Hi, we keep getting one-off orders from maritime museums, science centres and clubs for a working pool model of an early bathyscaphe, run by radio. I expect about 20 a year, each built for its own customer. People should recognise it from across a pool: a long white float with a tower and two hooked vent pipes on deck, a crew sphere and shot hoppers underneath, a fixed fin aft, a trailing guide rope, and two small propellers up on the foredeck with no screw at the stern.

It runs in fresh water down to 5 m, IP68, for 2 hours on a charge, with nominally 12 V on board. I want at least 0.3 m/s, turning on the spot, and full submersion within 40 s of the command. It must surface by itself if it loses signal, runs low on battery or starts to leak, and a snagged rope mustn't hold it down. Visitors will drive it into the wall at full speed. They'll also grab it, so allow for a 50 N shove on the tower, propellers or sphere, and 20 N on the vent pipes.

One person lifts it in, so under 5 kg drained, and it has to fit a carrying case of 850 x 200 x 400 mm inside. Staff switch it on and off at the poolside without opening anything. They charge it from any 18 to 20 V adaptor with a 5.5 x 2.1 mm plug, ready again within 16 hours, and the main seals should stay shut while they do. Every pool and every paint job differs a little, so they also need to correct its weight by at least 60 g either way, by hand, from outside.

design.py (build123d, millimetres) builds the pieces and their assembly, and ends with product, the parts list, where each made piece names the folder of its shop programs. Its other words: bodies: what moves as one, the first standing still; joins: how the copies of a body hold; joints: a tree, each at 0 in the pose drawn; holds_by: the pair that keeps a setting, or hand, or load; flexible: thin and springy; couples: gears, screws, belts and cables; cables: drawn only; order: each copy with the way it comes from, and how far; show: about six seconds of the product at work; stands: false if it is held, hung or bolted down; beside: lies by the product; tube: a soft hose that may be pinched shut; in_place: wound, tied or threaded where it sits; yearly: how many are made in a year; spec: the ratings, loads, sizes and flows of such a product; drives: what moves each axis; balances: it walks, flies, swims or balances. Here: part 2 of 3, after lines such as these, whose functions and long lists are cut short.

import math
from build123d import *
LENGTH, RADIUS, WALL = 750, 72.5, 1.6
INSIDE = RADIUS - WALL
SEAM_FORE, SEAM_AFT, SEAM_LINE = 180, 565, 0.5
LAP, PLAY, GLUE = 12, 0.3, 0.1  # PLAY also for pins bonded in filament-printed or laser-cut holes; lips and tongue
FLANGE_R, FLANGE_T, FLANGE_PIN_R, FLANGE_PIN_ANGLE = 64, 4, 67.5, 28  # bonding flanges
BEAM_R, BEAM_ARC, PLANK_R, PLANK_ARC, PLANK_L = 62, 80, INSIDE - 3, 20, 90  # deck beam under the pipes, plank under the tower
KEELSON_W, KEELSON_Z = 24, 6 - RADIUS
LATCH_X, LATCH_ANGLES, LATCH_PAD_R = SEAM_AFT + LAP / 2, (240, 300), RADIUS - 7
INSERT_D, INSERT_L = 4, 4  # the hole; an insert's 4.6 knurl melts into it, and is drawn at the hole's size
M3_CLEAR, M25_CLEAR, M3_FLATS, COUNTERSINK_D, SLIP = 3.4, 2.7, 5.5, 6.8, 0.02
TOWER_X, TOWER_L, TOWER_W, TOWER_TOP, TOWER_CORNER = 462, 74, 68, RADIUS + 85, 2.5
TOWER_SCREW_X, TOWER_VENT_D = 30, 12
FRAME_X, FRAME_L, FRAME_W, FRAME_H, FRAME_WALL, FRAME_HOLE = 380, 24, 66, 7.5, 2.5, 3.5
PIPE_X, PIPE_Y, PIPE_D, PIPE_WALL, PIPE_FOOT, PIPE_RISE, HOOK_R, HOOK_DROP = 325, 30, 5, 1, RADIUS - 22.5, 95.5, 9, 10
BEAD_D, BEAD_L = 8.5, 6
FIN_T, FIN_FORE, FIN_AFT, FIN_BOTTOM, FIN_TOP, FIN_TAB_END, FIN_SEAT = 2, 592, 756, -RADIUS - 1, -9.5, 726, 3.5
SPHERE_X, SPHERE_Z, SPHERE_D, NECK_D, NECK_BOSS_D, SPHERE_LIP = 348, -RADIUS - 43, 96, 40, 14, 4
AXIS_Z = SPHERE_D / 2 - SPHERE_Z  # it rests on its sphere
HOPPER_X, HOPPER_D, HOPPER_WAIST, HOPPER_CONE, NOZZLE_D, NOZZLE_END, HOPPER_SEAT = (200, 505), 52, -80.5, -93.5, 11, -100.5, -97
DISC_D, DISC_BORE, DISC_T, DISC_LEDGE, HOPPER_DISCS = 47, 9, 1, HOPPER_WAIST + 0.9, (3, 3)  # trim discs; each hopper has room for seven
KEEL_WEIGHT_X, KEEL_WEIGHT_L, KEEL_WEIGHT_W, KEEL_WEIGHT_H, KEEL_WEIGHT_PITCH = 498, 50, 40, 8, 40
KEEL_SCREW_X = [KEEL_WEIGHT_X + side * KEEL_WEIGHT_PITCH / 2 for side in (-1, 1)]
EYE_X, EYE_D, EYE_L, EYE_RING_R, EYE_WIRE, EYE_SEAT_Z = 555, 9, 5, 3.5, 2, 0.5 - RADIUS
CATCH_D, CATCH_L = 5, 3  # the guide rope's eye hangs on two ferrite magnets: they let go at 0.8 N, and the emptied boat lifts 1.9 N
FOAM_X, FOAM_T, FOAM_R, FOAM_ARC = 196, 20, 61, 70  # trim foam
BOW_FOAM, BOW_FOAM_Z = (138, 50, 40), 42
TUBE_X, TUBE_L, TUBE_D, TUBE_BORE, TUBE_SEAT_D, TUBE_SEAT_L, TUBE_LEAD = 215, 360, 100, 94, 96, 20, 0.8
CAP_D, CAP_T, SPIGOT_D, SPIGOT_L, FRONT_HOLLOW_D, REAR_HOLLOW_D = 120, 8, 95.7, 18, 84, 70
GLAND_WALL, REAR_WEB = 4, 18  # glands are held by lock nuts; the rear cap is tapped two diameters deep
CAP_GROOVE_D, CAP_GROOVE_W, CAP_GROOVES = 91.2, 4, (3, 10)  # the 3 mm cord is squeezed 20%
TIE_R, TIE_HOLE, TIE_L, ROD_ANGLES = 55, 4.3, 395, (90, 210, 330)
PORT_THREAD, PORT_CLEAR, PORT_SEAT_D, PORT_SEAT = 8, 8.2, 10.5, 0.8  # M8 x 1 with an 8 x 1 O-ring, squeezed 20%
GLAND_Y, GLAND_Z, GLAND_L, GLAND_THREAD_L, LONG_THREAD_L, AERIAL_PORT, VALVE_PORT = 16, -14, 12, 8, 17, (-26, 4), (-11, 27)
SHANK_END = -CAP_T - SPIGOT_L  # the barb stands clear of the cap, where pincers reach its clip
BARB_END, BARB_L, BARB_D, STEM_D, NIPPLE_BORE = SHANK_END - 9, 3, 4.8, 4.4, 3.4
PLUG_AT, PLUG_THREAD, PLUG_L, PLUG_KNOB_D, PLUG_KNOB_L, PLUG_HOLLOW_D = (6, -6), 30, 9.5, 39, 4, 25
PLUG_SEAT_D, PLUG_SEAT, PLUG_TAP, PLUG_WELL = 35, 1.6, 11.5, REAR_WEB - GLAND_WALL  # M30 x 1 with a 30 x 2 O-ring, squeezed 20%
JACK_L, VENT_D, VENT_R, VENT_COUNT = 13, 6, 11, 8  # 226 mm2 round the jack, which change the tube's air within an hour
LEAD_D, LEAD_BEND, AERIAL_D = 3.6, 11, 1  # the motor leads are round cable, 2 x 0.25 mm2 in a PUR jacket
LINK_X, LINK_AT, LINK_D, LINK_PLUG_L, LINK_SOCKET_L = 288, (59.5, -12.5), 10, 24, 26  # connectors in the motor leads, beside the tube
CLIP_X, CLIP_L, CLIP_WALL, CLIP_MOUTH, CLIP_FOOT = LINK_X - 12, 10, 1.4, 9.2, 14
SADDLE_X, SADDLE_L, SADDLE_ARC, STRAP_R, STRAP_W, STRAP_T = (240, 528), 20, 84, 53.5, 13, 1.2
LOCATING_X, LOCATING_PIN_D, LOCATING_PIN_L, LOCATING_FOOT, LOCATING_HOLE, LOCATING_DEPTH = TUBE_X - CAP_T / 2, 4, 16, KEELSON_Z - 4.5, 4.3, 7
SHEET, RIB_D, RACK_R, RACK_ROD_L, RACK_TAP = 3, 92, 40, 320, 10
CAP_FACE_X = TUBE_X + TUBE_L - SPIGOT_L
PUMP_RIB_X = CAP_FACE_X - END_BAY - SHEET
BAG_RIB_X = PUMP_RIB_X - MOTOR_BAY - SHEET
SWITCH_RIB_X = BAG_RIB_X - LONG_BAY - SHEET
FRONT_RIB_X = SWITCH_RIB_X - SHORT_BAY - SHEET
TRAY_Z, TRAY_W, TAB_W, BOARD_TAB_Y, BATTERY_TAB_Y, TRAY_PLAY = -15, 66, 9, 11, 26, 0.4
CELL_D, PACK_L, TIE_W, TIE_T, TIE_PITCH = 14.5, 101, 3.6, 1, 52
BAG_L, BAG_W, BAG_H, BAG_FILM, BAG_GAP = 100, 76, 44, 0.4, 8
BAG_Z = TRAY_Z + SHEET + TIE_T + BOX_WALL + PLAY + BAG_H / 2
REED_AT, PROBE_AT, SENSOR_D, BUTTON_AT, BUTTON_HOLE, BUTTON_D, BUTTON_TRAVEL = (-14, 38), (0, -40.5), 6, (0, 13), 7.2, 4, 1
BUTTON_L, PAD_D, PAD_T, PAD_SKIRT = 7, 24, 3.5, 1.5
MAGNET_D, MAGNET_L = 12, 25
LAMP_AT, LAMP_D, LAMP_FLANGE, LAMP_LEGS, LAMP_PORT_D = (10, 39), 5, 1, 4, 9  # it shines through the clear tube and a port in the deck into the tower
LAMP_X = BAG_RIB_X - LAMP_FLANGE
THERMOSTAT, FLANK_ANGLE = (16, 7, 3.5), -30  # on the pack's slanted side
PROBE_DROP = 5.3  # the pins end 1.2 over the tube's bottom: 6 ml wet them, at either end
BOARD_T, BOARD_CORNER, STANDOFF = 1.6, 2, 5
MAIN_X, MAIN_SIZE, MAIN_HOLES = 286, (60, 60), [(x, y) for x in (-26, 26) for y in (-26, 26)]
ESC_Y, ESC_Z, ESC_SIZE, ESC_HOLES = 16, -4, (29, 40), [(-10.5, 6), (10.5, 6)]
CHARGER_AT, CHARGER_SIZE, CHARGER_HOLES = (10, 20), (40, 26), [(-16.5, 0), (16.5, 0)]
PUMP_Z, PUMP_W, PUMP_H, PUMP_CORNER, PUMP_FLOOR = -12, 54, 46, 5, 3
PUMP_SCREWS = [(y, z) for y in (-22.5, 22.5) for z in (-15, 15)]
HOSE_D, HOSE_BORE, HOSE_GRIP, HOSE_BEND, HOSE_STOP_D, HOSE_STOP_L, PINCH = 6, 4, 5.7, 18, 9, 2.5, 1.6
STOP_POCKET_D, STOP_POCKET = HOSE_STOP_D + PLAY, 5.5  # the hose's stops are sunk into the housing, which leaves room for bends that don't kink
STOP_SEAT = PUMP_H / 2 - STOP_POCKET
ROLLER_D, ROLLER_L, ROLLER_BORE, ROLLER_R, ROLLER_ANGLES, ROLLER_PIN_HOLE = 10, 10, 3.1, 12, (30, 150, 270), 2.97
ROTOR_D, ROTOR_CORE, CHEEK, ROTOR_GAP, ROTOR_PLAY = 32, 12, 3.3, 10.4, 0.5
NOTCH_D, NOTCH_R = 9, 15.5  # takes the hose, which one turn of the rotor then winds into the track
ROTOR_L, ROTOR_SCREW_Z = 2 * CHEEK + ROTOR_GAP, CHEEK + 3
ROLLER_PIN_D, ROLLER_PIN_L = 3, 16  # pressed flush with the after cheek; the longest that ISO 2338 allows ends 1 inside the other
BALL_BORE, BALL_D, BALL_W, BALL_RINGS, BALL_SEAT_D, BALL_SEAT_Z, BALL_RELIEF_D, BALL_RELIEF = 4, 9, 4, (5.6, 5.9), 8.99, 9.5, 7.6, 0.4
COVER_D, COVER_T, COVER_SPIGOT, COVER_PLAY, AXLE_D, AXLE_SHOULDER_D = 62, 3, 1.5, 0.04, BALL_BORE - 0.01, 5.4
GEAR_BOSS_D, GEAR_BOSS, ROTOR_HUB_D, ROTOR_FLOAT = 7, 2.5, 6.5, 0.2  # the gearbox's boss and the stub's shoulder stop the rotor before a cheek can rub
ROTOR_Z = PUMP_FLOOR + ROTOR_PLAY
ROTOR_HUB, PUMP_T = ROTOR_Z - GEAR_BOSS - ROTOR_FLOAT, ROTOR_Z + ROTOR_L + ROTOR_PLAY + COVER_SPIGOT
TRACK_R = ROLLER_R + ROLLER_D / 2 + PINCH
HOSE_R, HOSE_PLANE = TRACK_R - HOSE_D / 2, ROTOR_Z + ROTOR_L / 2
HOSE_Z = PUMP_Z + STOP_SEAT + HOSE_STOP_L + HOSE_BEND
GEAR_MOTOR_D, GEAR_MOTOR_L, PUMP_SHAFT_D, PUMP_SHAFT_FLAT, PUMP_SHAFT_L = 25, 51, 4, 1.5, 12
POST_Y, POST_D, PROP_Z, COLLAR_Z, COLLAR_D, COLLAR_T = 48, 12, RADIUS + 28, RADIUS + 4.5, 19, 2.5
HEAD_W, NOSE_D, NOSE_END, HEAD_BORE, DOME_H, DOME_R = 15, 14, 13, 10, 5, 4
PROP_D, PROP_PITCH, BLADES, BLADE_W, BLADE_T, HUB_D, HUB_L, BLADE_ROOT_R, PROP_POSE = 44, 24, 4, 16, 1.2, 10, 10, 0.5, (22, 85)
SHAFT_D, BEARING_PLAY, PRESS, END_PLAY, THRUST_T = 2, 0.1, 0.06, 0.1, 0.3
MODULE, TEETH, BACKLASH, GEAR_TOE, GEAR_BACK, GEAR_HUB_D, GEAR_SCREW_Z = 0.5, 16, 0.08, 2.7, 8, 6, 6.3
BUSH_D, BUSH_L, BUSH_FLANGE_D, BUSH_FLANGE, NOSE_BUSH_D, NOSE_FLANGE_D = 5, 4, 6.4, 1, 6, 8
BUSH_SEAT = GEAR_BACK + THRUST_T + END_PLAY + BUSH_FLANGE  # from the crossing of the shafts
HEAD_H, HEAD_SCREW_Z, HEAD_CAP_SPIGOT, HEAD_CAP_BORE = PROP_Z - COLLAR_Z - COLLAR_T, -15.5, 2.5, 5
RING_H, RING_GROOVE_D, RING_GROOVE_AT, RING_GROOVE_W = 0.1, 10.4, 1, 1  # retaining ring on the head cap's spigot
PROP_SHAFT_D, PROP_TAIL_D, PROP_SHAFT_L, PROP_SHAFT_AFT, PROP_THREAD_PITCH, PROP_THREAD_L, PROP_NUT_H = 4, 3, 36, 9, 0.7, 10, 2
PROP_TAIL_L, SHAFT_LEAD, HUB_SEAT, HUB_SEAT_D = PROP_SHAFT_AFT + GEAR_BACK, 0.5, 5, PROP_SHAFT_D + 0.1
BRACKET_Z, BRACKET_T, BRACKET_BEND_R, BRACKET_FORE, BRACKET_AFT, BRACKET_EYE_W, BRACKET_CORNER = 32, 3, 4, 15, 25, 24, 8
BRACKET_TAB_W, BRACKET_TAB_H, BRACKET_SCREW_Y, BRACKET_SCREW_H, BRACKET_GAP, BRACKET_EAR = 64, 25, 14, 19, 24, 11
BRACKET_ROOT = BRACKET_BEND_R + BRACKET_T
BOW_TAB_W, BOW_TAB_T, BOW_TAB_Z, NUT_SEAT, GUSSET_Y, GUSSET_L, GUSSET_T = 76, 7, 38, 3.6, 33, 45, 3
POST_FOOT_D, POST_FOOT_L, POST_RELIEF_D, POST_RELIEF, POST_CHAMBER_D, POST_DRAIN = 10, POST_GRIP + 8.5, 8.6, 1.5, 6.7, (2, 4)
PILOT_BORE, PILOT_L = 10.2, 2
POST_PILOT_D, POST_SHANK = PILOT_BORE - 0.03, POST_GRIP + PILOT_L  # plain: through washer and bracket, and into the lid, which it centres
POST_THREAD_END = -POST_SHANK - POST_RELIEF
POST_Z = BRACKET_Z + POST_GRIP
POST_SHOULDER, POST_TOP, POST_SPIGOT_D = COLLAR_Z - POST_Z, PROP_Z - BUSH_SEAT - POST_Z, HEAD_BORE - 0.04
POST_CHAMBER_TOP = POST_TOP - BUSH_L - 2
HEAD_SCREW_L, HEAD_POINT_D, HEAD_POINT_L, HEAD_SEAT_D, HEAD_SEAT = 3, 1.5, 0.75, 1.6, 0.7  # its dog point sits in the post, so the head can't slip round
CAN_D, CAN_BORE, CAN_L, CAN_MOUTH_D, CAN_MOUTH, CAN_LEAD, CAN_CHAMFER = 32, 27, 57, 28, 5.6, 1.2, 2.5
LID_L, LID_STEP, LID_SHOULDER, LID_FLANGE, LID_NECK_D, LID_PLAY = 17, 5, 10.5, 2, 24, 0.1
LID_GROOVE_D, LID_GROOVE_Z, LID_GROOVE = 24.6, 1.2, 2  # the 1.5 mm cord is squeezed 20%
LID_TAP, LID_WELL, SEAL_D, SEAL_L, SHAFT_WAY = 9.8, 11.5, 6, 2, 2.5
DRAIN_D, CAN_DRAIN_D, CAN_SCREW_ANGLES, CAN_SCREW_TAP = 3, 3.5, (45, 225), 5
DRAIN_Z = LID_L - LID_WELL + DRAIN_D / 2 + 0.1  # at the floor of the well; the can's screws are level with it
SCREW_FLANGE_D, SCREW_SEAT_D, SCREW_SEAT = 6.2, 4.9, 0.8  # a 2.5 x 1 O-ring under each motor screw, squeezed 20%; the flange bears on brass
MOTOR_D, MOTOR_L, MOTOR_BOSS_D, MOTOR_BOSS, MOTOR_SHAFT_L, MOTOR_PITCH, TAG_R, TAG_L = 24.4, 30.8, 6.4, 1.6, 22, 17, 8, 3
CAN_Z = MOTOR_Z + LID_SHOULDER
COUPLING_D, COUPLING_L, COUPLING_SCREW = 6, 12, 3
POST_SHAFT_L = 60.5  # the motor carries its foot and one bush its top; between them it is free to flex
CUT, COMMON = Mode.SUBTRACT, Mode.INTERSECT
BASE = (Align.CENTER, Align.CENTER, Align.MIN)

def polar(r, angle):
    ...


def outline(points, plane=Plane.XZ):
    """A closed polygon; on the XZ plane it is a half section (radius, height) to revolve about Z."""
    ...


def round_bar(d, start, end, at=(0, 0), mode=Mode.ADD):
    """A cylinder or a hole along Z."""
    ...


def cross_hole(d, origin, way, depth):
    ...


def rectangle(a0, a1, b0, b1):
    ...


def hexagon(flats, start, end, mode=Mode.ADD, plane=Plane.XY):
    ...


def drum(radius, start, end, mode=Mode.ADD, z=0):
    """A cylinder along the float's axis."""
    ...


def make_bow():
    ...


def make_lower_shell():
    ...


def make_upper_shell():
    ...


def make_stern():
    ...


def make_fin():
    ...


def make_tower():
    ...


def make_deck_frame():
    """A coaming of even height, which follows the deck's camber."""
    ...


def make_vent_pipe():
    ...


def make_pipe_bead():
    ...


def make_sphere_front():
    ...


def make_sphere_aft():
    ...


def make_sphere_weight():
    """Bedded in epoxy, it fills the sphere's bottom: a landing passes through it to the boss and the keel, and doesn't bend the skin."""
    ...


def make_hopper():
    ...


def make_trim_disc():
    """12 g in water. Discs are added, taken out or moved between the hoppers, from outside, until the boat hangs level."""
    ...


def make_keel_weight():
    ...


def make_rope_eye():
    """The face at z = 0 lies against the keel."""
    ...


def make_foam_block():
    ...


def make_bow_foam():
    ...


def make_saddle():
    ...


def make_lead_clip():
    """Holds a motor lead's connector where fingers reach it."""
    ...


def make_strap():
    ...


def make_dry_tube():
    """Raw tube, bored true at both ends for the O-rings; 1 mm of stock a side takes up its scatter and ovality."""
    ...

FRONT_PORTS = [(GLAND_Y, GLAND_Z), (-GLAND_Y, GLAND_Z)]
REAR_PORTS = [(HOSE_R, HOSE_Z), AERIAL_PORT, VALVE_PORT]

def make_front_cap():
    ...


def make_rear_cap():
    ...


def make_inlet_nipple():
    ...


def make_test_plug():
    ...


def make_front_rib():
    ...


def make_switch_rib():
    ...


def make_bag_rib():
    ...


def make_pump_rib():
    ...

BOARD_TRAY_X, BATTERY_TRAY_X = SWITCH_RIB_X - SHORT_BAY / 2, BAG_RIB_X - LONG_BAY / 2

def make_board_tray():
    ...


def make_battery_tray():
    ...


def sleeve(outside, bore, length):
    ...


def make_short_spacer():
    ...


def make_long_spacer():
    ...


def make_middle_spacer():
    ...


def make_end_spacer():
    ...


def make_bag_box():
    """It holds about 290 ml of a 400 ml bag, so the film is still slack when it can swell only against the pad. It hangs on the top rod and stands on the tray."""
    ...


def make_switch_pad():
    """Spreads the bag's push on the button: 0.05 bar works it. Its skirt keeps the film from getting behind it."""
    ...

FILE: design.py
def bare_board(size, holes):
    with BuildPart() as board:
        with BuildSketch():
            RectangleRounded(*size, BOARD_CORNER)
            with Locations(holes):
                Circle(M25_CLEAR / 2, mode=CUT)
        extrude(amount=BOARD_T)
    return board.part


def make_failsafe_board():
    return bare_board(MAIN_SIZE, MAIN_HOLES)


def make_speed_controller():
    return bare_board(ESC_SIZE, ESC_HOLES)


def make_charger_board():
    return bare_board(CHARGER_SIZE, CHARGER_HOLES)


# ---------------------------------------------------------------- pump

def make_pump_housing():
    with BuildPart() as housing:
        with BuildSketch():
            RectangleRounded(PUMP_W, PUMP_H, PUMP_CORNER)
        extrude(amount=PUMP_T)
        round_bar(2 * TRACK_R, PUMP_FLOOR, PUMP_T, mode=CUT)
        # Two channels that grip the hose, each with a pocket for its stop
        with Locations([(side * HOSE_R, 0, HOSE_PLANE - HOSE_D / 2) for side in (-1, 1)]):
            Box(HOSE_GRIP, PUMP_H, PUMP_T, align=(Align.CENTER, Align.MIN, Align.MIN), mode=CUT)
        for side in (-1, 1):
            cross_hole(STOP_POCKET_D, (side * HOSE_R, STOP_SEAT, HOSE_PLANE), (0, 1, 0), STOP_POCKET)
        round_bar(GEAR_BOSS_D + SLIP, 0, PUMP_FLOOR, mode=CUT)
        with Locations([(side * MOTOR_PITCH / 2, 0, PUMP_FLOOR) for side in (-1, 1)]):
            CounterSinkHole(M3_CLEAR / 2, COUNTERSINK_D / 2, PUMP_FLOOR, 90)
        for screw in PUMP_SCREWS:
            round_bar(M3_CLEAR, 0, PUMP_T, screw, CUT)
        cross_hole(M3_CLEAR, (0, 0, ROTOR_Z + ROTOR_SCREW_Z), (0, 1, 0), PUMP_H)  # for the key of the rotor's set screw
    return housing.part


def cover_profile():
    """From the end of the stub to the rim; the spigot centres the cover in the track."""
    end, axle, shoulder, spigot = ROTOR_Z + BALL_SEAT_Z - PUMP_T, AXLE_D / 2, AXLE_SHOULDER_D / 2, TRACK_R - COVER_PLAY / 2
    stop = end + BALL_W + ROTOR_FLOAT
    return [(axle - 0.3, end), (axle, end + 0.3), (axle, stop), (shoulder, stop), (shoulder, -COVER_SPIGOT),
            (spigot - 0.3, -COVER_SPIGOT), (spigot, 0.3 - COVER_SPIGOT), (spigot, 0), (COVER_D / 2, 0)]


def make_pump_cover():
    profile = cover_profile()
    with BuildPart() as cover:
        revolve(outline([(0, profile[0][1]), *profile, (COVER_D / 2, COVER_T), (0, COVER_T)]), Axis.Z)
        for screw in PUMP_SCREWS:
            round_bar(M3_CLEAR, 0, COVER_T, screw, CUT)
    return cover.part


def ball_seat():
    """From its mouth inward; the floor is relieved, and touches the outer ring only."""
    seat, relief = BALL_SEAT_D / 2, BALL_RELIEF_D / 2
    return [(seat + 0.3, ROTOR_L), (seat, ROTOR_L - 0.3), (seat, BALL_SEAT_Z), (relief, BALL_SEAT_Z), (relief, BALL_SEAT_Z - BALL_RELIEF)]


def make_pump_rotor():
    with BuildPart() as rotor:
        round_bar(ROTOR_D, 0, ROTOR_L)
        revolve(outline(rectangle(ROTOR_CORE / 2, ROTOR_D / 2, CHEEK, CHEEK + ROTOR_GAP)), Axis.Z, mode=CUT)
        round_bar(ROTOR_HUB_D, -ROTOR_HUB, 0)
        round_bar(PUMP_SHAFT_D + SLIP, -ROTOR_HUB, ROTOR_L, mode=CUT)
        revolve(outline([(0, ROTOR_L), *ball_seat(), (0, BALL_SEAT_Z - BALL_RELIEF)]), Axis.Z, mode=CUT)
        for angle in ROLLER_ANGLES:
            round_bar(ROLLER_PIN_HOLE, 0, ROTOR_L, polar(ROLLER_R, angle), CUT)
        cross_hole(3, (0, 0, ROTOR_SCREW_Z), (0, 1, 0), ROTOR_CORE)
        round_bar(NOTCH_D, ROTOR_L - CHEEK, ROTOR_L, (0, NOTCH_R), CUT)
    return rotor.part


def make_pump_roller():
    with BuildPart() as roller:
        round_bar(ROLLER_D, 0, ROLLER_L)
        chamfer(roller.edges().filter_by(GeomType.CIRCLE), 0.3)
        round_bar(ROLLER_BORE, 0, ROLLER_L, mode=CUT)
    return roller.part


PUMP_X = PUMP_RIB_X + SHEET
HOSE_FORE, HOSE_AFT = BAG_RIB_X + SHEET + 2, TUBE_X + TUBE_L + CAP_T + SHANK_END - 1


def make_hose():
    """From the inlet nipple round the pump's track to the bag; the origin is the middle of the track.
    Its two stops bear on the housing, so that it can't creep. It is drawn round where the rollers pinch it"""
    top, x = HOSE_Z - PUMP_Z, PUMP_X + HOSE_PLANE
    with BuildPart() as hose:
        with BuildLine() as path:
            FilletPolyline((HOSE_AFT - x, HOSE_R, top), (0, HOSE_R, top), (0, HOSE_R, 0), radius=HOSE_BEND)
            ThreePointArc((0, HOSE_R, 0), (0, 0, -HOSE_R), (0, -HOSE_R, 0))
            FilletPolyline((0, -HOSE_R, 0), (0, -HOSE_R, top), (HOSE_FORE - x, -HOSE_R, top), radius=HOSE_BEND)
        with BuildSketch(Plane((HOSE_AFT - x, HOSE_R, top), z_dir=(-1, 0, 0))):
            Circle(HOSE_D / 2)
            Circle(HOSE_BORE / 2, mode=CUT)
        sweep(path=path.line)
        with BuildSketch(Plane.XY.offset(STOP_SEAT)), Locations((0, HOSE_R), (0, -HOSE_R)):
            Circle(HOSE_STOP_D / 2)
            Circle(HOSE_D / 2 - 0.5, mode=CUT)
        extrude(amount=HOSE_STOP_L)
    return hose.part


# ---------------------------------------------------------------- propeller drives

def bracket_plan(flat_tab=0):
    """The bracket's plate round the two posts; flat_tab adds the tab as it lies before bending."""
    relief = POST_Y - (BRACKET_EYE_W + BRACKET_TAB_W) / 2
    with BuildSketch() as plan:
        with Locations((BRACKET_AFT, POST_Y), (BRACKET_AFT, -POST_Y)):
            RectangleRounded(BRACKET_FORE + BRACKET_AFT, BRACKET_EYE_W, BRACKET_CORNER, align=(Align.MAX, Align.CENTER))
        with Locations((BRACKET_ROOT, 0)):
            Rectangle(BRACKET_AFT - BRACKET_ROOT, 2 * POST_Y, align=(Align.MIN, Align.CENTER))
            if flat_tab:
                Rectangle(flat_tab, BRACKET_TAB_W, align=(Align.MAX, Align.CENTER))
        if flat_tab:
            chamfer(plan.vertices().filter_by(lambda v: abs(v.X - BRACKET_ROOT + flat_tab) < 0.01), BRACKET_EAR)
        # The plate's middle is cut away, to save top weight
        with Locations((BRACKET_ROOT + BRACKET_T, 0)):
            RectangleRounded(2 * BRACKET_AFT, BRACKET_GAP, BRACKET_CORNER, align=(Align.MIN, Align.CENTER), mode=CUT)
        with Locations([(BRACKET_ROOT, side * (BRACKET_TAB_W + relief) / 2) for side in (-1, 1)]):
            Circle(relief / 2, mode=CUT)
        # The motor screws' heads stand in the slot; their seals lie deeper, in the lid
        with Locations((0, POST_Y), (0, -POST_Y)):
            Circle(PILOT_BORE / 2 + 0.1, mode=CUT)
            SlotCenterToCenter(MOTOR_PITCH, SCREW_FLANGE_D + 2 * PLAY, mode=CUT)
    return plan.sketch


def make_drive_bracket():
    t, root = BRACKET_T, BRACKET_ROOT
    with BuildPart() as bracket:
        extrude(bracket_plan(), t)
        with BuildSketch(Plane.XZ):
            with Locations((root, root)):
                Circle(root)
                Circle(BRACKET_BEND_R, mode=CUT)
            Rectangle(root, root, align=Align.MIN, mode=COMMON)
            with Locations((0, root)):
                Rectangle(t, BRACKET_TAB_H - root, align=Align.MIN)
        extrude(amount=BRACKET_TAB_W / 2, both=True)
        chamfer(bracket.edges().filter_by(Axis.X).group_by(Axis.Z)[-1], BRACKET_EAR)
        for side in (-1, 1):
            cross_hole(M3_CLEAR, (0, side * BRACKET_SCREW_Y, BRACKET_SCREW_H), (1, 0, 0), t)
    return bracket.part


def lid_spigot():
    """From the motor's face to the shoulder that the can stops on."""
    seal, register = (CAN_BORE - LID_PLAY) / 2, (CAN_MOUTH_D - LID_PLAY) / 2
    return [(seal - 0.3, 0), (seal, 0.3), (seal, LID_STEP), (register - 0.3, LID_STEP), (register, LID_STEP + 0.3), (register, LID_SHOULDER), (CAN_D / 2, LID_SHOULDER)]


def make_can_lid():
    """Brass, like the post that screws into it; it passes the motor's heat to the water."""
    flange = LID_SHOULDER + LID_FLANGE
    with BuildPart() as lid:
        revolve(outline([(0, 0), *lid_spigot(), (CAN_D / 2, flange), (LID_NECK_D / 2, flange), (LID_NECK_D / 2, LID_L), (0, LID_L)]), Axis.Z)
        revolve(outline(rectangle(LID_GROOVE_D / 2, CAN_D / 2, LID_GROOVE_Z, LID_GROOVE_Z + LID_GROOVE)), Axis.Z, mode=CUT)
        # Pilot bore, thread and seal pocket on one axis
        revolve(outline([(0, LID_L), (PILOT_BORE / 2 + 0.3, LID_L), (PILOT_BORE / 2, LID_L - 0.3), (PILOT_BORE / 2, LID_L - PILOT_L - 0.2), (0, LID_L - PILOT_L - 0.2)]), Axis.Z, mode=CUT)
        round_bar(POST_FOOT_D, LID_L - LID_TAP, LID_L, mode=CUT)
        round_bar(POST_FOOT_D - 1, LID_L - LID_WELL, LID_L, mode=CUT)
        round_bar(SEAL_D, LID_L - LID_WELL - SEAL_L, LID_L, mode=CUT)
        round_bar(SHAFT_WAY, 0, LID_L, mode=CUT)
        round_bar(MOTOR_BOSS_D + 0.1, 0, MOTOR_BOSS + 0.2, mode=CUT)
        for side in (-1, 1):
            round_bar(M25_CLEAR, 0, LID_L, (side * MOTOR_PITCH / 2, 0), CUT)
            round_bar(SCREW_SEAT_D, LID_L - SCREW_SEAT, LID_L, (side * MOTOR_PITCH / 2, 0), CUT)
        # The drain and the blind threads for the can lie on the wet side of the O-ring
        cross_hole(DRAIN_D, (0, -CAN_D / 2, DRAIN_Z), (0, 1, 0), CAN_D)
        for angle in CAN_SCREW_ANGLES:
            for d, depth in ((2.5, CAN_SCREW_TAP), (2.05, CAN_SCREW_TAP + 1.5)):
                cross_hole(d, (*polar(CAN_MOUTH_D / 2, angle), DRAIN_Z), (*polar(-1, angle), 0), depth)
    return lid.part


def can_mouth():
    """Wider than the O-ring, which so passes the cross holes untouched."""
    mouth = CAN_MOUTH_D / 2
    return [(mouth + 0.3, 0), (mouth, -0.5), (mouth, -CAN_MOUTH), (CAN_BORE / 2, -CAN_MOUTH - CAN_LEAD)]


def make_motor_can():
    """It is pushed straight on while the leads slide through the slack gland, and held by two screws."""
    level = DRAIN_Z - LID_SHOULDER
    with BuildPart() as can:
        round_bar(CAN_D, -CAN_L, 0)
        chamfer(can.edges().sort_by(Axis.Z)[0], CAN_CHAMFER)
        revolve(outline([(0, 0), *can_mouth(), (CAN_BORE / 2, GLAND_WALL - CAN_L), (0, GLAND_WALL - CAN_L)]), Axis.Z, mode=CUT)
        round_bar(PORT_CLEAR, -CAN_L, 0, mode=CUT)
        round_bar(PORT_SEAT_D, -CAN_L, PORT_SEAT - CAN_L, mode=CUT)
        cross_hole(CAN_DRAIN_D, (0, -CAN_D, level), (0, 1, 0), 2 * CAN_D)
        for angle in CAN_SCREW_ANGLES:
            cross_hole(M25_CLEAR, (0, 0, level), (*polar(1, angle), 0), CAN_D)
    return can.part


def make_post():
    foot, pilot, spigot = POST_FOOT_D / 2, POST_PILOT_D / 2, POST_SPIGOT_D / 2
    with BuildPart() as post:
        revolve(outline([(0, -POST_FOOT_L), (foot - 0.7, -POST_FOOT_L), (foot, 0.7 - POST_FOOT_L), (foot, POST_THREAD_END), (POST_RELIEF_D / 2, POST_THREAD_END),
                         (POST_RELIEF_D / 2, -POST_SHANK), (pilot, -POST_SHANK), (pilot, 0), (POST_D / 2, 0), (POST_D / 2, POST_SHOULDER), (spigot, POST_SHOULDER),
                         (spigot, POST_TOP - 0.5), (spigot - 0.5, POST_TOP), (0, POST_TOP)]), Axis.Z)
        round_bar(BUSH_D, -POST_FOOT_L, POST_TOP, mode=CUT)
        round_bar(POST_CHAMBER_D, -POST_FOOT_L, POST_CHAMBER_TOP, mode=CUT)
        # Lets air in as the well drains, and takes a pin spanner
        cross_hole(POST_DRAIN[0], (0, -POST_D, POST_DRAIN[1]), (0, 1, 0), 2 * POST_D)
        # Seat for the head screw's point, spotted through the bare head once the post is tight
        cross_hole(HEAD_SEAT_D, (-POST_D / 2, 0, PROP_Z + HEAD_SCREW_Z - POST_Z), (1, 0, 0), (POST_D - POST_SPIGOT_D) / 2 + HEAD_SEAT)
    return post.part


def make_collar():
    with BuildPart() as collar:
        round_bar(COLLAR_D, 0, COLLAR_T)
        chamfer(collar.edges().sort_by(Axis.Z)[-1], 0.6)
        round_bar(HEAD_BORE + 0.1, 0, COLLAR_T, mode=CUT)
    return collar.part


def make_head():
    """The origin is where the two shafts cross."""
    half = HEAD_W / 2
    with BuildPart() as head:
        with BuildSketch(Plane.YZ):
            Circle(half)
            Rectangle(HEAD_W, HEAD_H, align=(Align.CENTER, Align.MAX))
        extrude(amount=half, both=True)
        drum(NOSE_D / 2, -NOSE_END, -half)
        chamfer(head.edges().sort_by(Axis.X)[0], 1)
        drum(HEAD_BORE / 2, -BUSH_SEAT, half, CUT)
        drum(NOSE_BUSH_D / 2, -NOSE_END, 0, CUT)
        drum(RING_GROOVE_D / 2, half - RING_GROOVE_AT - RING_GROOVE_W, half - RING_GROOVE_AT, CUT)
        round_bar(HEAD_BORE, -HEAD_H, -1, mode=CUT)
        cross_hole(2.5, (0, 0, HEAD_SCREW_Z), (-1, 0, 0), HEAD_W)
    return head.part


def head_cap_spigot():
    """From its end to the shoulder; the ring lies in the head's groove."""
    r, ring = (HEAD_BORE + PRESS) / 2, HEAD_BORE / 2 + RING_H
    near, far = -RING_GROOVE_AT, -RING_GROOVE_AT - RING_GROOVE_W
    return [(r - 0.3, -HEAD_CAP_SPIGOT), (r, 0.3 - HEAD_CAP_SPIGOT), (r, far), (ring, far + 0.4), (ring, near - 0.3), (r, near), (r, 0)]


def make_head_cap():
    with BuildPart() as cap:
        round_bar(HEAD_W, 0, DOME_H)
        fillet(cap.edges().sort_by(Axis.Z)[-1], DOME_R)
        revolve(outline([(0, -HEAD_CAP_SPIGOT), *head_cap_spigot(), (0, 0)]), Axis.Z)
        round_bar(PROP_TAIL_D + BEARING_PLAY, -HEAD_CAP_SPIGOT, HEAD_CAP_BORE - HEAD_CAP_SPIGOT, mode=CUT)
    return cap.part


def flanged_bush(shaft_d, seat_d, flange_d):
    r = (seat_d + PRESS) / 2
    with BuildPart() as bush:
        revolve(outline([(0, -BUSH_L), (r - 0.3, -BUSH_L), (r, 0.3 - BUSH_L), (r, 0), (flange_d / 2, 0), (flange_d / 2, BUSH_FLANGE), (0, BUSH_FLANGE)]), Axis.Z)
        round_bar(shaft_d + BEARING_PLAY, -BUSH_L, BUSH_FLANGE, mode=CUT)
    return bush.part


def make_bush():
    return flanged_bush(SHAFT_D, BUSH_D, BUSH_FLANGE_D)


def make_nose_bush():
    return flanged_bush(PROP_SHAFT_D, NOSE_BUSH_D, NOSE_FLANGE_D)


def pin(d, length, edge=0.3):
    with BuildPart() as rod:
        round_bar(d, 0, length)
        chamfer(rod.edges().filter_by(GeomType.CIRCLE), edge)
    return rod.part


def make_post_shaft():
    return pin(SHAFT_D, POST_SHAFT_L)


def make_propeller_shaft():
    """The gear sits on the thinner tail, against the step."""
    with BuildPart() as shaft:
        round_bar(PROP_TAIL_D, 0, PROP_TAIL_L)
        round_bar(PROP_SHAFT_D, PROP_TAIL_L, PROP_SHAFT_L)
        rims = shaft.edges().filter_by(GeomType.CIRCLE).sort_by(Axis.Z)
        chamfer([rims[0], rims[-1]], SHAFT_LEAD)
    return shaft.part


def make_coupling():
    with BuildPart() as coupling:
        round_bar(COUPLING_D, -COUPLING_L / 2, COUPLING_L / 2)
        chamfer(coupling.edges().filter_by(GeomType.CIRCLE), 0.3)
        round_bar(SHAFT_D + SLIP, -COUPLING_L, COUPLING_L, mode=CUT)
        for side in (-1, 1):
            cross_hole(2, (0, 0, side * COUPLING_SCREW), (0, 1, 0), COUPLING_D)
    return coupling.part


def blade_sheet(hand, above, below):
    """A twisted sheet along +x, wider than a blade; above and below are its thickness from the pitch surface."""
    half = BLADE_W / 2 + 3
    with BuildPart() as sheet:
        for r in range(1, PROP_D // 2 + 5, 4):
            slope = hand * PROP_PITCH / (2 * math.pi * math.hypot(r, HUB_D / 2))
            up, down = (HUB_L / 2 + t * math.hypot(1, slope) for t in (above, -below))
            with BuildSketch(Plane.YZ.offset(r)):
                Polygon((-half, down - slope * half), (half, down + slope * half), (half, up + slope * half), (-half, up - slope * half), align=None)
        loft()
    return sheet.part


def blade_outline(grow=0):
    root = HUB_D / 2 - 1
    with BuildSketch() as sketch:
        with Locations(((PROP_D / 2 + root) / 2, 0)):
            Ellipse((PROP_D / 2 - root) / 2 + grow, BLADE_W / 2 + grow, rotation=180)
    return sketch.sketch


def propeller_casting(hand):
    with BuildPart() as blade:
        add(blade_sheet(hand, BLADE_T / 2, BLADE_T / 2))
        extrude(blade_outline(), 2 * HUB_L, both=True, mode=COMMON)
    with BuildPart() as casting:
        round_bar(HUB_D, 0, HUB_L)
        fillet(casting.edges().sort_by(Axis.Z)[-1], 1.5)
        with PolarLocations(0, BLADES):
            add(blade.part)
        fillet(casting.edges(Select.NEW), BLADE_ROOT_R)
    return casting.part


def propeller(hand):
    with BuildPart() as screw:
        add(propeller_casting(hand))
        round_bar(PROP_SHAFT_D, 0, HUB_L, mode=CUT)
        round_bar(HUB_SEAT_D, 0, HUB_SEAT, mode=CUT)
    return screw.part


def make_port_propeller():
    return propeller(1)


def make_starboard_propeller():
    return propeller(-1)


# ---------------------------------------------------------------- bought parts

def make_mitre_gear(bore):
    """The apex of the pitch cone is the origin, the hub points to +z, and a gap lies on +x."""
    r, s, pressure = MODULE * TEETH / 2, math.sqrt(0.5), math.radians(20)
    cone = r / s
    involute = lambda angle: math.tan(angle) - angle

    def heel(height):
        return r + height * s, r - height * s

    def flank(height, side):
        roll = math.acos(min(1, cone * math.cos(pressure) / (cone + height)))
        angle = side * ((math.pi * MODULE / 2 + BACKLASH / 2) / (2 * cone) - involute(pressure) + involute(roll)) / s
        radius, z = heel(height)
        return radius * math.cos(angle) / z, radius * math.sin(angle) / z

    heights = [MODULE * h for h in (-1.25, -0.65, -0.3, 0, 0.5, 1.1)]
    gap = [flank(h, -1) for h in heights] + [flank(h, 1) for h in heights[::-1]]
    tip, back, toe = heel(MODULE), heel(-1.6 * MODULE), GEAR_TOE / r
    with BuildPart() as gear:
        revolve(outline([(0, GEAR_TOE + 0.3), (r * toe - 0.3, GEAR_TOE + 0.3), (tip[0] * toe, tip[1] * toe), tip, back, (GEAR_HUB_D / 2, back[1]),
                         (GEAR_HUB_D / 2, GEAR_BACK), (0, GEAR_BACK)]), Axis.Z)
        with BuildPart(mode=Mode.PRIVATE) as cutter:
            loft([outline([(x * z, y * z) for x, y in gap], Plane.XY.offset(z)) for z in (2, 5)], ruled=True)
        with PolarLocations(0, TEETH):
            add(cutter.part, mode=CUT)
        round_bar(bore + SLIP, 0, GEAR_BACK, mode=CUT)
        cross_hole(2, (0, 0, GEAR_SCREW_Z), (0, 1, 0), GEAR_HUB_D)
    return gear.part


def motor_case(d, length, boss_d, boss, shaft_d, screw_d, screw_depth):
    with BuildPart() as case:
        round_bar(d, -length, 0)
        chamfer(case.edges().filter_by(GeomType.CIRCLE), 0.6)
        round_bar(boss_d, 0, boss)
        round_bar(MOTOR_BOSS_D, -length - MOTOR_BOSS, -length)
        with Locations([(side * TAG_R, 0, -length - TAG_L) for side in (-1, 1)]):
            Box(0.5, 2, TAG_L, align=BASE)
        round_bar(shaft_d + 0.05, -10, boss, mode=CUT)
        for side in (-1, 1):
            round_bar(screw_d, -screw_depth, 0, (side * MOTOR_PITCH / 2, 0), CUT)
    return case.part


def make_motor():
    return motor_case(MOTOR_D, MOTOR_L, MOTOR_BOSS_D, MOTOR_BOSS, SHAFT_D, 2.5, 3.5)


def make_motor_shaft():
    with BuildPart() as shaft:
        round_bar(SHAFT_D, -9.9, MOTOR_SHAFT_L)
    return shaft.part


def make_gear_motor():
    return motor_case(GEAR_MOTOR_D, GEAR_MOTOR_L, GEAR_BOSS_D, GEAR_BOSS, PUMP_SHAFT_D, 3, 6)


def make_gear_motor_shaft():
    with BuildPart() as shaft:
        round_bar(PUMP_SHAFT_D, -9.9, PUMP_SHAFT_L)
        with Locations((0, PUMP_SHAFT_FLAT, 5)):
            Box(PUMP_SHAFT_D, PUMP_SHAFT_D, PUMP_SHAFT_L, align=(Align.CENTER, Align.MIN, Align.MIN), mode=CUT)
    return shaft.part


def make_outer_ring():
    """With its balls and shields."""
    with BuildPart() as ring:
        add(pin(BALL_D, BALL_W))
        round_bar(BALL_RINGS[1], 0, BALL_W, mode=CUT)
    return ring.part


def make_lip_seal():
    r, lip = SEAL_D / 2 + 0.03, SHAFT_D / 2 - 0.05
    with BuildPart() as seal:
        revolve(outline([(lip + 0.3, 0), (r, 0), (r, SEAL_L), (r - 0.7, SEAL_L), (r - 0.7, 0.7), (lip + 0.7, 0.7), (lip + 0.5, 1.8), (lip, 1.8), (lip, 1.3)]), Axis.Z)
    return seal.part


def make_gland(cable_d, thread_l):
    """As drawn tight on its cable."""
    with BuildPart() as gland:
        round_bar(10, 5, GLAND_L)
        fillet(gland.edges().sort_by(Axis.Z)[-1], 2)
        round_bar(PORT_THREAD, -thread_l, 5)
        hexagon(11, 0, 3)
        hexagon(11, 5, 9)
        round_bar(cable_d, -thread_l, GLAND_L, mode=CUT)
    return gland.part


def make_relief_valve():
    """It opens at 0.4 bar, twice what the full bag adds, should a cell gas in the shut tube; the water's pressure shuts it tighter."""
    with BuildPart() as valve:
        round_bar(10, 3, 9)
        chamfer(valve.edges().sort_by(Axis.Z)[-1], 1)
        hexagon(11, 0, 3)
        round_bar(PORT_THREAD, -LONG_THREAD_L, 0)
        round_bar(4, -LONG_THREAD_L, 0, mode=CUT)
    return valve.part


def make_charge_jack():
    with BuildPart() as jack:
        round_bar(10, 0, 2)
        round_bar(PORT_THREAD, -8, 0)
        round_bar(6.5, -JACK_L, -8)
        round_bar(5.6, -9, 2, mode=CUT)
        round_bar(2, -9, 1)
    return jack.part


def make_lead_plug():
    """The M8 x 1 nose points to +z."""
    with BuildPart() as plug:
        round_bar(LINK_D, -LINK_PLUG_L, 0)
        chamfer(plug.edges().sort_by(Axis.Z)[0], 2)
        round_bar(PORT_THREAD, 0, 6)
    return plug.part

def make_lead_socket():
    with BuildPart() as socket:
        round_bar(LINK_D, 0, LINK_SOCKET_L)
        chamfer(socket.edges().sort_by(Axis.Z)[-1], 2)
        round_bar(LINK_D + 1.5, 0, 9)
        round_bar(PORT_THREAD, 0, 7.5, mode=CUT)
    return socket.part


def pack_section(grow=0):
    """Three cells over two, in shrink sleeve; the top is at zero."""
    r, drop = CELL_D / 2, CELL_D * math.sqrt(0.75)
    with BuildSketch(Plane.YZ) as section:
        Polygon((-CELL_D, -r), (-r, -r - drop), (r, -r - drop), (CELL_D, -r), align=None)
        offset(amount=r + grow)
    return section.sketch


def make_battery():
    with BuildPart() as pack:
        extrude(pack_section(), PACK_L / 2, both=True)
    return pack.part


def make_thermostat():
    with BuildPart() as thermostat:
        Box(*THERMOSTAT, align=BASE)
        fillet(thermostat.edges().filter_by(Axis.X), 1)
    return thermostat.part


def make_battery_tie():
    """Its loop is 134 long, which leaves a 200 tie 60 mm of tail to pull on; head and tail are left off"""
    with BuildPart() as tie:
        for grow, mode in ((TIE_T, Mode.ADD), (0, CUT)):
            with BuildPart(mode=mode):
                extrude(pack_section(grow), TIE_W / 2, both=True)
                with Locations((0, 0, -CELL_D / 2)):
                    Box(TIE_W, 3 * CELL_D + 2 * grow, CELL_D / 2 + SHEET + grow, align=BASE)
    return tie.part


def make_ballast_bag():
    """Limp film, longer and wider than its box; drawn as a stiff pillow of about 270 ml, without its folds"""
    spigot, tip = (-HOSE_R, HOSE_Z - BAG_Z), BAG_L / 2 + 18
    with BuildPart() as bag:
        for film, mode in ((0, Mode.ADD), (BAG_FILM, CUT)):
            with BuildPart(mode=mode) as pillow:
                with BuildSketch():
                    SlotOverall(BAG_W - 2 * film, BAG_H - 2 * film)
                extrude(amount=BAG_L / 2 - film, both=True)
                fillet(pillow.edges().group_by(Axis.Z)[0] + pillow.edges().group_by(Axis.Z)[-1], 12 - film)
                round_bar(NIPPLE_BORE if film else STEM_D, BAG_L / 2 - 6, tip, spigot)
                if not film:
                    with Locations((*spigot, tip - BARB_L)):
                        Cone(BARB_D / 2, STEM_D / 2, BARB_L, align=BASE)
    return bag.part


def make_receiver():
    with BuildPart() as receiver:
        Box(40, 26, 14, align=BASE)
        fillet(receiver.edges().filter_by(Axis.Z), 2)
    return receiver.part


def make_foam_pad():
    with BuildPart() as pad:
        Box(36, 24, 3, align=BASE)
    return pad.part


def make_reed_switch():
    """It lies lengthwise, 32 mm under the deck between the two vent pipes, and switches at 2 mT."""
    with BuildPart() as reed:
        round_bar(SENSOR_D, -20, SHEET)
        round_bar(SENSOR_D + 2, -1.5, 0)
    return reed.part


def make_key_magnet():
    """Held lengthwise on the deck between the vent pipes, it gives 4 mT at the reed: one touch switches on, the next off"""
    return pin(MAGNET_D, MAGNET_L, 0.2)


def make_lamp():
    with BuildPart() as lamp:
        round_bar(LAMP_D, 0, 8.6)
        fillet(lamp.edges().sort_by(Axis.Z)[-1], 2.4)
        round_bar(5.8, 0, LAMP_FLANGE)
        with Locations([(side * 1.25, 0, -LAMP_LEGS) for side in (-1, 1)]):
            Box(0.5, 0.5, LAMP_LEGS, align=BASE)
    return lamp.part


def make_leak_probe():
    with BuildPart() as probe:
        round_bar(SENSOR_D, -8, SHEET + 4)
        for side in (-1, 1):
            round_bar(1, SHEET + 4, SHEET + 12, (side * 1.5, 0))
            with Locations(Plane((side * 1.5, 0, SHEET + 11), z_dir=(0, -1, 0))):
                Cylinder(0.4, PROBE_DROP, align=BASE)
    return probe.part


def make_bag_switch():
    with BuildPart() as switch:
        round_bar(9.5, -10, 0)
        round_bar(7, 0, SHEET + 3)
        round_bar(BUTTON_D + GLUE, SHEET - BUTTON_TRAVEL, SHEET + 3, mode=CUT)
        with Locations([(side * 2, 0, -14) for side in (-1, 1)]):
            Box(0.5, 2, 4, align=BASE)
    return switch.part


def make_bag_button():
    """The swelling bag presses it and opens the switch, which ends the filling; so does a loose plug."""
    with BuildPart() as button:
        round_bar(BUTTON_D, SHEET, SHEET + BUTTON_L)
    return button.part


def make_screw(d, length, head_d, head_h, crown=0.3):
    with BuildPart() as screw:
        round_bar(head_d, 0, head_h)
        fillet(screw.edges().sort_by(Axis.Z)[-1], crown)
        round_bar(d, -length, 0)
        hexagon(min(0.75 * d, head_d - 2 * crown), head_h * 0.45, head_h, CUT)
    return screw.part


def make_flanged_screw(d, length):
    with BuildPart() as screw:
        add(make_screw(d, length, 4.7, 1.9, 1.2))
        round_bar(SCREW_FLANGE_D, 0, 0.6)
    return screw.part


def make_countersunk_screw(d, length):
    with BuildPart() as screw:
        revolve(outline([(0, 0), (1.12 * d, 0), (d / 2, -0.62 * d), (d / 2, -length), (0, -length)]), Axis.Z)
        hexagon(2, -1.3, 0, CUT)
    return screw.part


def make_set_screw(d, length):
    with BuildPart() as screw:
        round_bar(d, -length, 0)
        chamfer(screw.edges().sort_by(Axis.Z)[0], 0.12 * d)
        hexagon(d / 2, -0.4 * length, 0, CUT)
    return screw.part


def make_dog_point_screw(d, length, point_d, point_l):
    with BuildPart() as screw:
        round_bar(d, point_l - length, 0)
        round_bar(point_d, -length, point_l - length)
        hexagon(d / 2, -0.4 * length, 0, CUT)
    return screw.part


def make_rod(d, length):
    with BuildPart() as rod:
        round_bar(d, -length, 0)
    return rod.part


def make_nut(d, flats, height):
    with BuildPart() as nut:
        hexagon(flats, 0, height)
        round_bar(d, 0, height, mode=CUT)
    return nut.part


def make_lock_nut(d, flats, height, overall):
    with BuildPart() as nut:
        hexagon(flats, 0, height)
        round_bar(0.94 * flats, height, overall)
        round_bar(d, 0, overall, mode=CUT)
    return nut.part


def make_propeller_nut():
    """Jammed against the propeller's hub, it locks it on its thread in both directions."""
    return make_nut(PROP_SHAFT_D, 7, PROP_NUT_H)


def make_insert():
    with BuildPart() as insert:
        round_bar(INSERT_D, -INSERT_L, 0)
        round_bar(3, -INSERT_L, 0, mode=CUT)
    return insert.part


def make_o_ring(bore, cord):
    with BuildPart() as ring:
        Torus((bore + cord) / 2, cord / 2)
    return ring.part


# ---------------------------------------------------------------- places

def point(x, y, z):
    return [x, y, z + AXIS_Z]


def at(x=0, y=0, z=0):
    return Pos(*point(x, y, z))


def radial(x, r, angle):
    """On the float's skin, with z pointing outward."""
    return at(x, *polar(r, angle)) * Rot(angle - 90, 0, 0)


AFT = Plane.YZ.location  # z points aft, y up
FORE = Plane(origin=(0, 0, 0), x_dir=(0, -1, 0), z_dir=(-1, 0, 0)).location  # z points forward, y up
DOWN = Rot(0, 180, 0)
SIDES = (-1, 1)
POSTS = [at(SEAM_FORE, side * POST_Y) for side in SIDES]
HEADS = [post * Pos(0, 0, PROP_Z) for post in POSTS]
FRONT_CAP, REAR_CAP = at(TUBE_X - CAP_T) * FORE, at(TUBE_X + TUBE_L + CAP_T) * AFT
PORTS = [*[post * Pos(0, 0, CAN_Z - CAN_L) * DOWN for post in POSTS], *[FRONT_CAP * Pos(*port) for port in FRONT_PORTS], *[REAR_CAP * Pos(*port) for port in REAR_PORTS]]
JACK = REAR_CAP * Pos(*PLUG_AT, -PLUG_WELL)
LINKS = [at(LINK_X, side * LINK_AT[0], LINK_AT[1]) * AFT for side in SIDES]
PUMP = at(PUMP_X, 0, PUMP_Z) * AFT
ROTOR = PUMP * Pos(0, 0, ROTOR_Z)
MAIN_BOARD = at(MAIN_X, 0, TRAY_Z + SHEET + STANDOFF)
ESC_BOARDS = [at(FRONT_RIB_X - STANDOFF, side * ESC_Y, ESC_Z) * FORE for side in SIDES]
CHARGER = at(PUMP_RIB_X - STANDOFF, *CHARGER_AT) * FORE
BOARD_SCREWS = [board * Pos(*hole) for board, holes in ((MAIN_BOARD, MAIN_HOLES), *[(board, ESC_HOLES) for board in ESC_BOARDS], (CHARGER, CHARGER_HOLES)) for hole in holes]
FLANK = (0.75 * CELL_D + polar(CELL_D / 2, FLANK_ANGLE)[0], TRAY_Z - CELL_D * (1 + math.sqrt(0.75)) / 2 + polar(CELL_D / 2, FLANK_ANGLE)[1])
TIE_ENDS = [cap * Pos(*polar(TIE_R, angle)) for cap in (FRONT_CAP, REAR_CAP) for angle in ROD_ANGLES]
POST_GEARS, PROP_GEARS = ([place * turn for place in HEADS] for turn in (DOWN, FORE * Rot(0, 0, 180 / TEETH)))
RACK_RODS = [polar(RACK_R, angle) for angle in ROD_ANGLES]
BAG_X = SWITCH_RIB_X + SHEET + BAG_GAP + BAG_L / 2
RECEIVER_X = BOARD_TRAY_X - 10

if __name__ == "__main__":
    vent_pipe, pipe_bead, hopper, trim_disc = make_vent_pipe(), make_pipe_bead(), make_hopper(), make_trim_disc()
    saddle, strap, insert, flange_pin, gland = make_saddle(), make_strap(), make_insert(), pin(3, 2 * FLANGE_T), make_gland(LEAD_D, GLAND_THREAD_L)
    short_spacer, long_spacer, end_spacer, speed_controller = make_short_spacer(), make_long_spacer(), make_end_spacer(), make_speed_controller()
    can_lid, motor_can, post_tube, collar, head, head_cap, bush = make_can_lid(), make_motor_can(), make_post(), make_collar(), make_head(), make_head_cap(), make_bush()
    post_shaft, propeller_shaft, coupling, nose_bush = make_post_shaft(), make_propeller_shaft(), make_coupling(), make_nose_bush()
    mitre_gear, propeller_gear = make_mitre_gear(SHAFT_D), make_mitre_gear(PROP_TAIL_D)
    motor, motor_shaft, lip_seal, roller, battery_tie = make_motor(), make_motor_shaft(), make_lip_seal(), make_pump_roller(), make_battery_tie()
    middle_spacer, leak_probe, lead_clip, lead_plug, lead_socket = make_middle_spacer(), make_leak_probe(), make_lead_clip(), make_lead_plug(), make_lead_socket()
    thrust_washer, shim, m3_nut = sleeve(5, 2.2, THRUST_T), sleeve(NOSE_FLANGE_D, PROP_SHAFT_D + 0.05, THRUST_T), make_lock_nut(3, M3_FLATS, 2.4, 4)

    assembly = Compound(children=[
        at() * make_lower_shell(),  # Lower shell-1
        at() * make_bow(),  # Bow-1
        at() * make_upper_shell(),  # Upper shell-1
        at() * make_stern(),  # Stern-1
        *[at(x - FLANGE_T, *polar(FLANGE_PIN_R, middle + side * FLANGE_PIN_ANGLE)) * AFT * flange_pin for x, middle in ((SEAM_FORE, 270), (SEAM_AFT, 90)) for side in SIDES],  # Flange pin
        at(0, FIN_T / 2) * Plane.XZ.location * make_fin(),  # Fin-1
        at(TOWER_X) * make_tower(),  # Tower-1
        *[at(TOWER_X + side * TOWER_SCREW_X, 0, PLANK_R - 0.03) * DOWN * make_screw(2.2, 9.5, 4.2, 1.8, 0.8) for side in SIDES],  # Tower screw
        at(FRAME_X) * make_deck_frame(),  # Deck frame-1
        *[at(PIPE_X, side * PIPE_Y, PIPE_FOOT) * vent_pipe for side in SIDES],  # Vent pipe
        *[at(PIPE_X + 2 * HOOK_R, side * PIPE_Y, PIPE_FOOT + PIPE_RISE - HOOK_DROP + BEAD_L / 2) * pipe_bead for side in SIDES],  # Pipe bead
        at(FOAM_X) * AFT * make_foam_block(),  # Foam block-1
        at(SEAM_FORE - BOW_TAB_T, 0, BOW_FOAM_Z) * make_bow_foam(),  # Bow foam-1
        *[radial(LATCH_X, RADIUS, angle) * make_screw(3, 6, 5.7, 1.65, 1.3) for angle in LATCH_ANGLES],  # Closing screw
        *[radial(LATCH_X, INSIDE - 0.1, angle) * insert for angle in LATCH_ANGLES],  # Insert
        *[at(x, 0, KEELSON_Z) * insert for x in (*HOPPER_X, *KEEL_SCREW_X)],  # Insert
        at(SPHERE_X, 0, SPHERE_Z) * make_sphere_front(),  # Sphere front-1
        at(SPHERE_X, 0, SPHERE_Z) * make_sphere_aft(),  # Sphere aft-1
        at(SPHERE_X, 0, SPHERE_Z) * make_sphere_weight(),  # Sphere weight-1
        at(SPHERE_X, 0, KEELSON_Z) * sleeve(10, 5.3, 1),  # Sphere washer-1
        at(SPHERE_X, 0, KEELSON_Z + 1) * make_screw(5, 80, 8.5, 5),  # Sphere screw-1
        *[at(x) * hopper for x in HOPPER_X],  # Hopper
        *[at(x, 0, HOPPER_SEAT) * DOWN * make_screw(3, 30, 5.5, 3) for x in HOPPER_X],  # Hopper screw
        *[at(x, 0, DISC_LEDGE + k * DISC_T) * trim_disc for x, count in zip(HOPPER_X, HOPPER_DISCS) for k in range(count)],  # Trim disc
        at(KEEL_WEIGHT_X, 0, KEELSON_Z) * make_keel_weight(),  # Keel weight-1
        *[at(x, 0, KEELSON_Z + KEEL_WEIGHT_H) * make_screw(3, 12, 5.7, 1.65, 1.3) for x in KEEL_SCREW_X],  # Weight screw
        at(EYE_X, 0, EYE_SEAT_Z) * make_rope_eye(),  # Rope eye-1
        *[at(EYE_X, 0, EYE_SEAT_Z + z) * pin(CATCH_D, CATCH_L, 0.2) for z in (0, -CATCH_L)],  # Rope magnet
        *[at(x) * saddle for x in SADDLE_X],  # Saddle
        *[at(x + SADDLE_L / 2) * strap for x in SADDLE_X],  # Strap
        at(LOCATING_X, 0, LOCATING_FOOT) * pin(LOCATING_PIN_D, LOCATING_PIN_L),  # Locating pin-1
        *[at(CLIP_X) * Rot(0, 0, turn) * lead_clip for turn in (180, 0)],  # Lead clip
        *[link * lead_plug for link in LINKS],  # Lead plug
        *[link * lead_socket for link in LINKS],  # Lead socket
        Pos(SPHERE_X, 2 * POST_Y + MAGNET_L, MAGNET_D / 2) * AFT * make_key_magnet(),  # Key magnet-1

        at(TUBE_X) * AFT * make_dry_tube(),  # Dry tube-1
        FRONT_CAP * make_front_cap(),  # Front cap-1
        REAR_CAP * make_rear_cap(),  # Rear cap-1
        *[cap * Pos(0, 0, -CAP_T - start - CAP_GROOVE_W / 2) * make_o_ring(90, 3) for cap in (FRONT_CAP, REAR_CAP) for start in CAP_GROOVES],  # Cap O-ring
        *[at(TUBE_X + (TUBE_L + TIE_L) / 2, *polar(TIE_R, angle)) * AFT * make_rod(4, TIE_L) for angle in ROD_ANGLES],  # Tie rod
        *[end * sleeve(9, 4.3, 0.8) for end in TIE_ENDS],  # Tie washer
        *[end * Pos(0, 0, 0.8) * make_lock_nut(4, 7, 3.2, 5) for end in TIE_ENDS],  # Tie nut
        *[port * Pos(0, 0, -PORT_SEAT / 2) * make_o_ring(8, 1) for port in PORTS],  # Port O-ring
        *[port * gland for port in PORTS[:4]],  # Gland
        *[port * Pos(0, 0, -GLAND_WALL) * DOWN * make_nut(PORT_THREAD, 13, 4) for port in PORTS[:4]],  # Gland nut
        PORTS[4] * make_inlet_nipple(),  # Inlet nipple-1
        PORTS[5] * make_gland(AERIAL_D, LONG_THREAD_L),  # Aerial gland-1
        PORTS[6] * make_relief_valve(),  # Relief valve-1
        REAR_CAP * Pos(*PLUG_AT) * make_test_plug(),  # Test plug-1
        REAR_CAP * Pos(*PLUG_AT, -PLUG_SEAT / 2) * make_o_ring(PLUG_THREAD, 2),  # Plug O-ring-1
        JACK * make_charge_jack(),  # Charge jack-1
        JACK * Pos(0, 0, -GLAND_WALL) * DOWN * make_nut(PORT_THREAD, 13, 4),  # Jack nut-1

        *[at(CAP_FACE_X + RACK_TAP - 1, *rod) * AFT * make_rod(3, RACK_ROD_L) for rod in RACK_RODS],  # Rack rod
        *[at(FRONT_RIB_X, *rod) * FORE * m3_nut for rod in RACK_RODS],  # Nut M3
        at(FRONT_RIB_X) * AFT * make_front_rib(),  # Front rib-1
        at(SWITCH_RIB_X) * AFT * make_switch_rib(),  # Switch rib-1
        at(BAG_RIB_X) * AFT * make_bag_rib(),  # Bag rib-1
        at(PUMP_RIB_X) * AFT * make_pump_rib(),  # Pump rib-1
        *[at(FRONT_RIB_X + SHEET, *rod) * AFT * short_spacer for rod in RACK_RODS],  # Short spacer
        *[at(BAG_RIB_X + SHEET, *rod) * AFT * middle_spacer for rod in RACK_RODS],  # Middle spacer
        *[at(SWITCH_RIB_X + SHEET, *rod) * AFT * long_spacer for rod in RACK_RODS],  # Long spacer
        *[at(PUMP_X, *rod) * AFT * end_spacer for rod in RACK_RODS],  # End spacer
        at(BOARD_TRAY_X, 0, TRAY_Z) * make_board_tray(),  # Board tray-1
        at(BATTERY_TRAY_X, 0, TRAY_Z) * make_battery_tray(),  # Battery tray-1
        at(BATTERY_TRAY_X + 2, 0, TRAY_Z) * make_battery(),  # Battery-1
        *[at(BATTERY_TRAY_X + side * TIE_PITCH / 2, 0, TRAY_Z) * battery_tie for side in SIDES],  # Battery tie
        at(BATTERY_TRAY_X, *FLANK) * Rot(FLANK_ANGLE - 90, 0, 0) * make_thermostat(),  # Thermostat-1
        at(BAG_X, 0, BAG_Z) * AFT * make_ballast_bag(),  # Ballast bag-1
        at(SWITCH_RIB_X + SHEET + TRAY_PLAY / 2) * AFT * make_bag_box(),  # Bag box-1
        MAIN_BOARD * make_failsafe_board(),  # Failsafe board-1
        *[board * speed_controller for board in ESC_BOARDS],  # Speed controller
        CHARGER * make_charger_board(),  # Charger board-1
        *[place * Pos(0, 0, -STANDOFF) * sleeve(5, M25_CLEAR, STANDOFF) for place in BOARD_SCREWS],  # Board spacer
        *[place * Pos(0, 0, BOARD_T) * make_screw(2.5, 14, 4.5, 2.5) for place in BOARD_SCREWS],  # Board screw
        *[place * Pos(0, 0, -STANDOFF - SHEET) * DOWN * make_lock_nut(2.5, 5, 2, 2.75) for place in BOARD_SCREWS],  # Board nut
        at(RECEIVER_X, 0, TRAY_Z) * DOWN * make_foam_pad(),  # Foam pad-1
        at(RECEIVER_X, 0, TRAY_Z - 3) * DOWN * make_receiver(),  # Receiver-1
        at(SWITCH_RIB_X, *REED_AT) * AFT * make_reed_switch(),  # Reed switch-1
        at(LAMP_X, *LAMP_AT) * AFT * make_lamp(),  # Lamp-1
        at(SWITCH_RIB_X, *BUTTON_AT) * AFT * make_bag_switch(),  # Bag switch-1
        at(SWITCH_RIB_X, *BUTTON_AT) * AFT * make_bag_button(),  # Bag button-1
        at(SWITCH_RIB_X + SHEET, *BUTTON_AT) * AFT * make_nut(7, 10, 2),  # Switch nut-1
        at(SWITCH_RIB_X + SHEET, *BUTTON_AT) * AFT * make_switch_pad(),  # Switch pad-1
        at(PUMP_RIB_X, *PROBE_AT) * AFT * leak_probe,  # Leak probe-1
        at(FRONT_RIB_X + SHEET, *PROBE_AT) * FORE * leak_probe,  # Leak probe-2

        PUMP * make_pump_housing(),  # Pump housing-1
        PUMP * Pos(0, 0, PUMP_T) * make_pump_cover(),  # Pump cover-1
        PUMP * make_gear_motor(),  # Gear motor-1
        PUMP * make_gear_motor_shaft(),  # Gear motor shaft-1
        *[PUMP * Pos(side * MOTOR_PITCH / 2, 0, PUMP_FLOOR) * make_countersunk_screw(3, 8) for side in SIDES],  # Gear motor screw
        *[PUMP * Pos(*screw, -SHEET) * DOWN * make_screw(3, 35, 5.5, 3) for screw in PUMP_SCREWS],  # Pump screw
        *[PUMP * Pos(*screw, PUMP_T + COVER_T) * m3_nut for screw in PUMP_SCREWS],  # Nut M3
        ROTOR * make_pump_rotor(),  # Pump rotor-1
        ROTOR * Pos(0, PUMP_SHAFT_FLAT + 4, ROTOR_SCREW_Z) * Rot(-90, 0, 0) * make_set_screw(3, 4),  # Rotor screw-1
        *[ROTOR * Pos(*polar(ROLLER_R, angle), ROTOR_L - ROLLER_PIN_L) * pin(ROLLER_PIN_D, ROLLER_PIN_L) for angle in ROLLER_ANGLES],  # Roller pin
        ROTOR * Pos(0, 0, BALL_SEAT_Z) * make_outer_ring(),  # Pump bearing outer-1
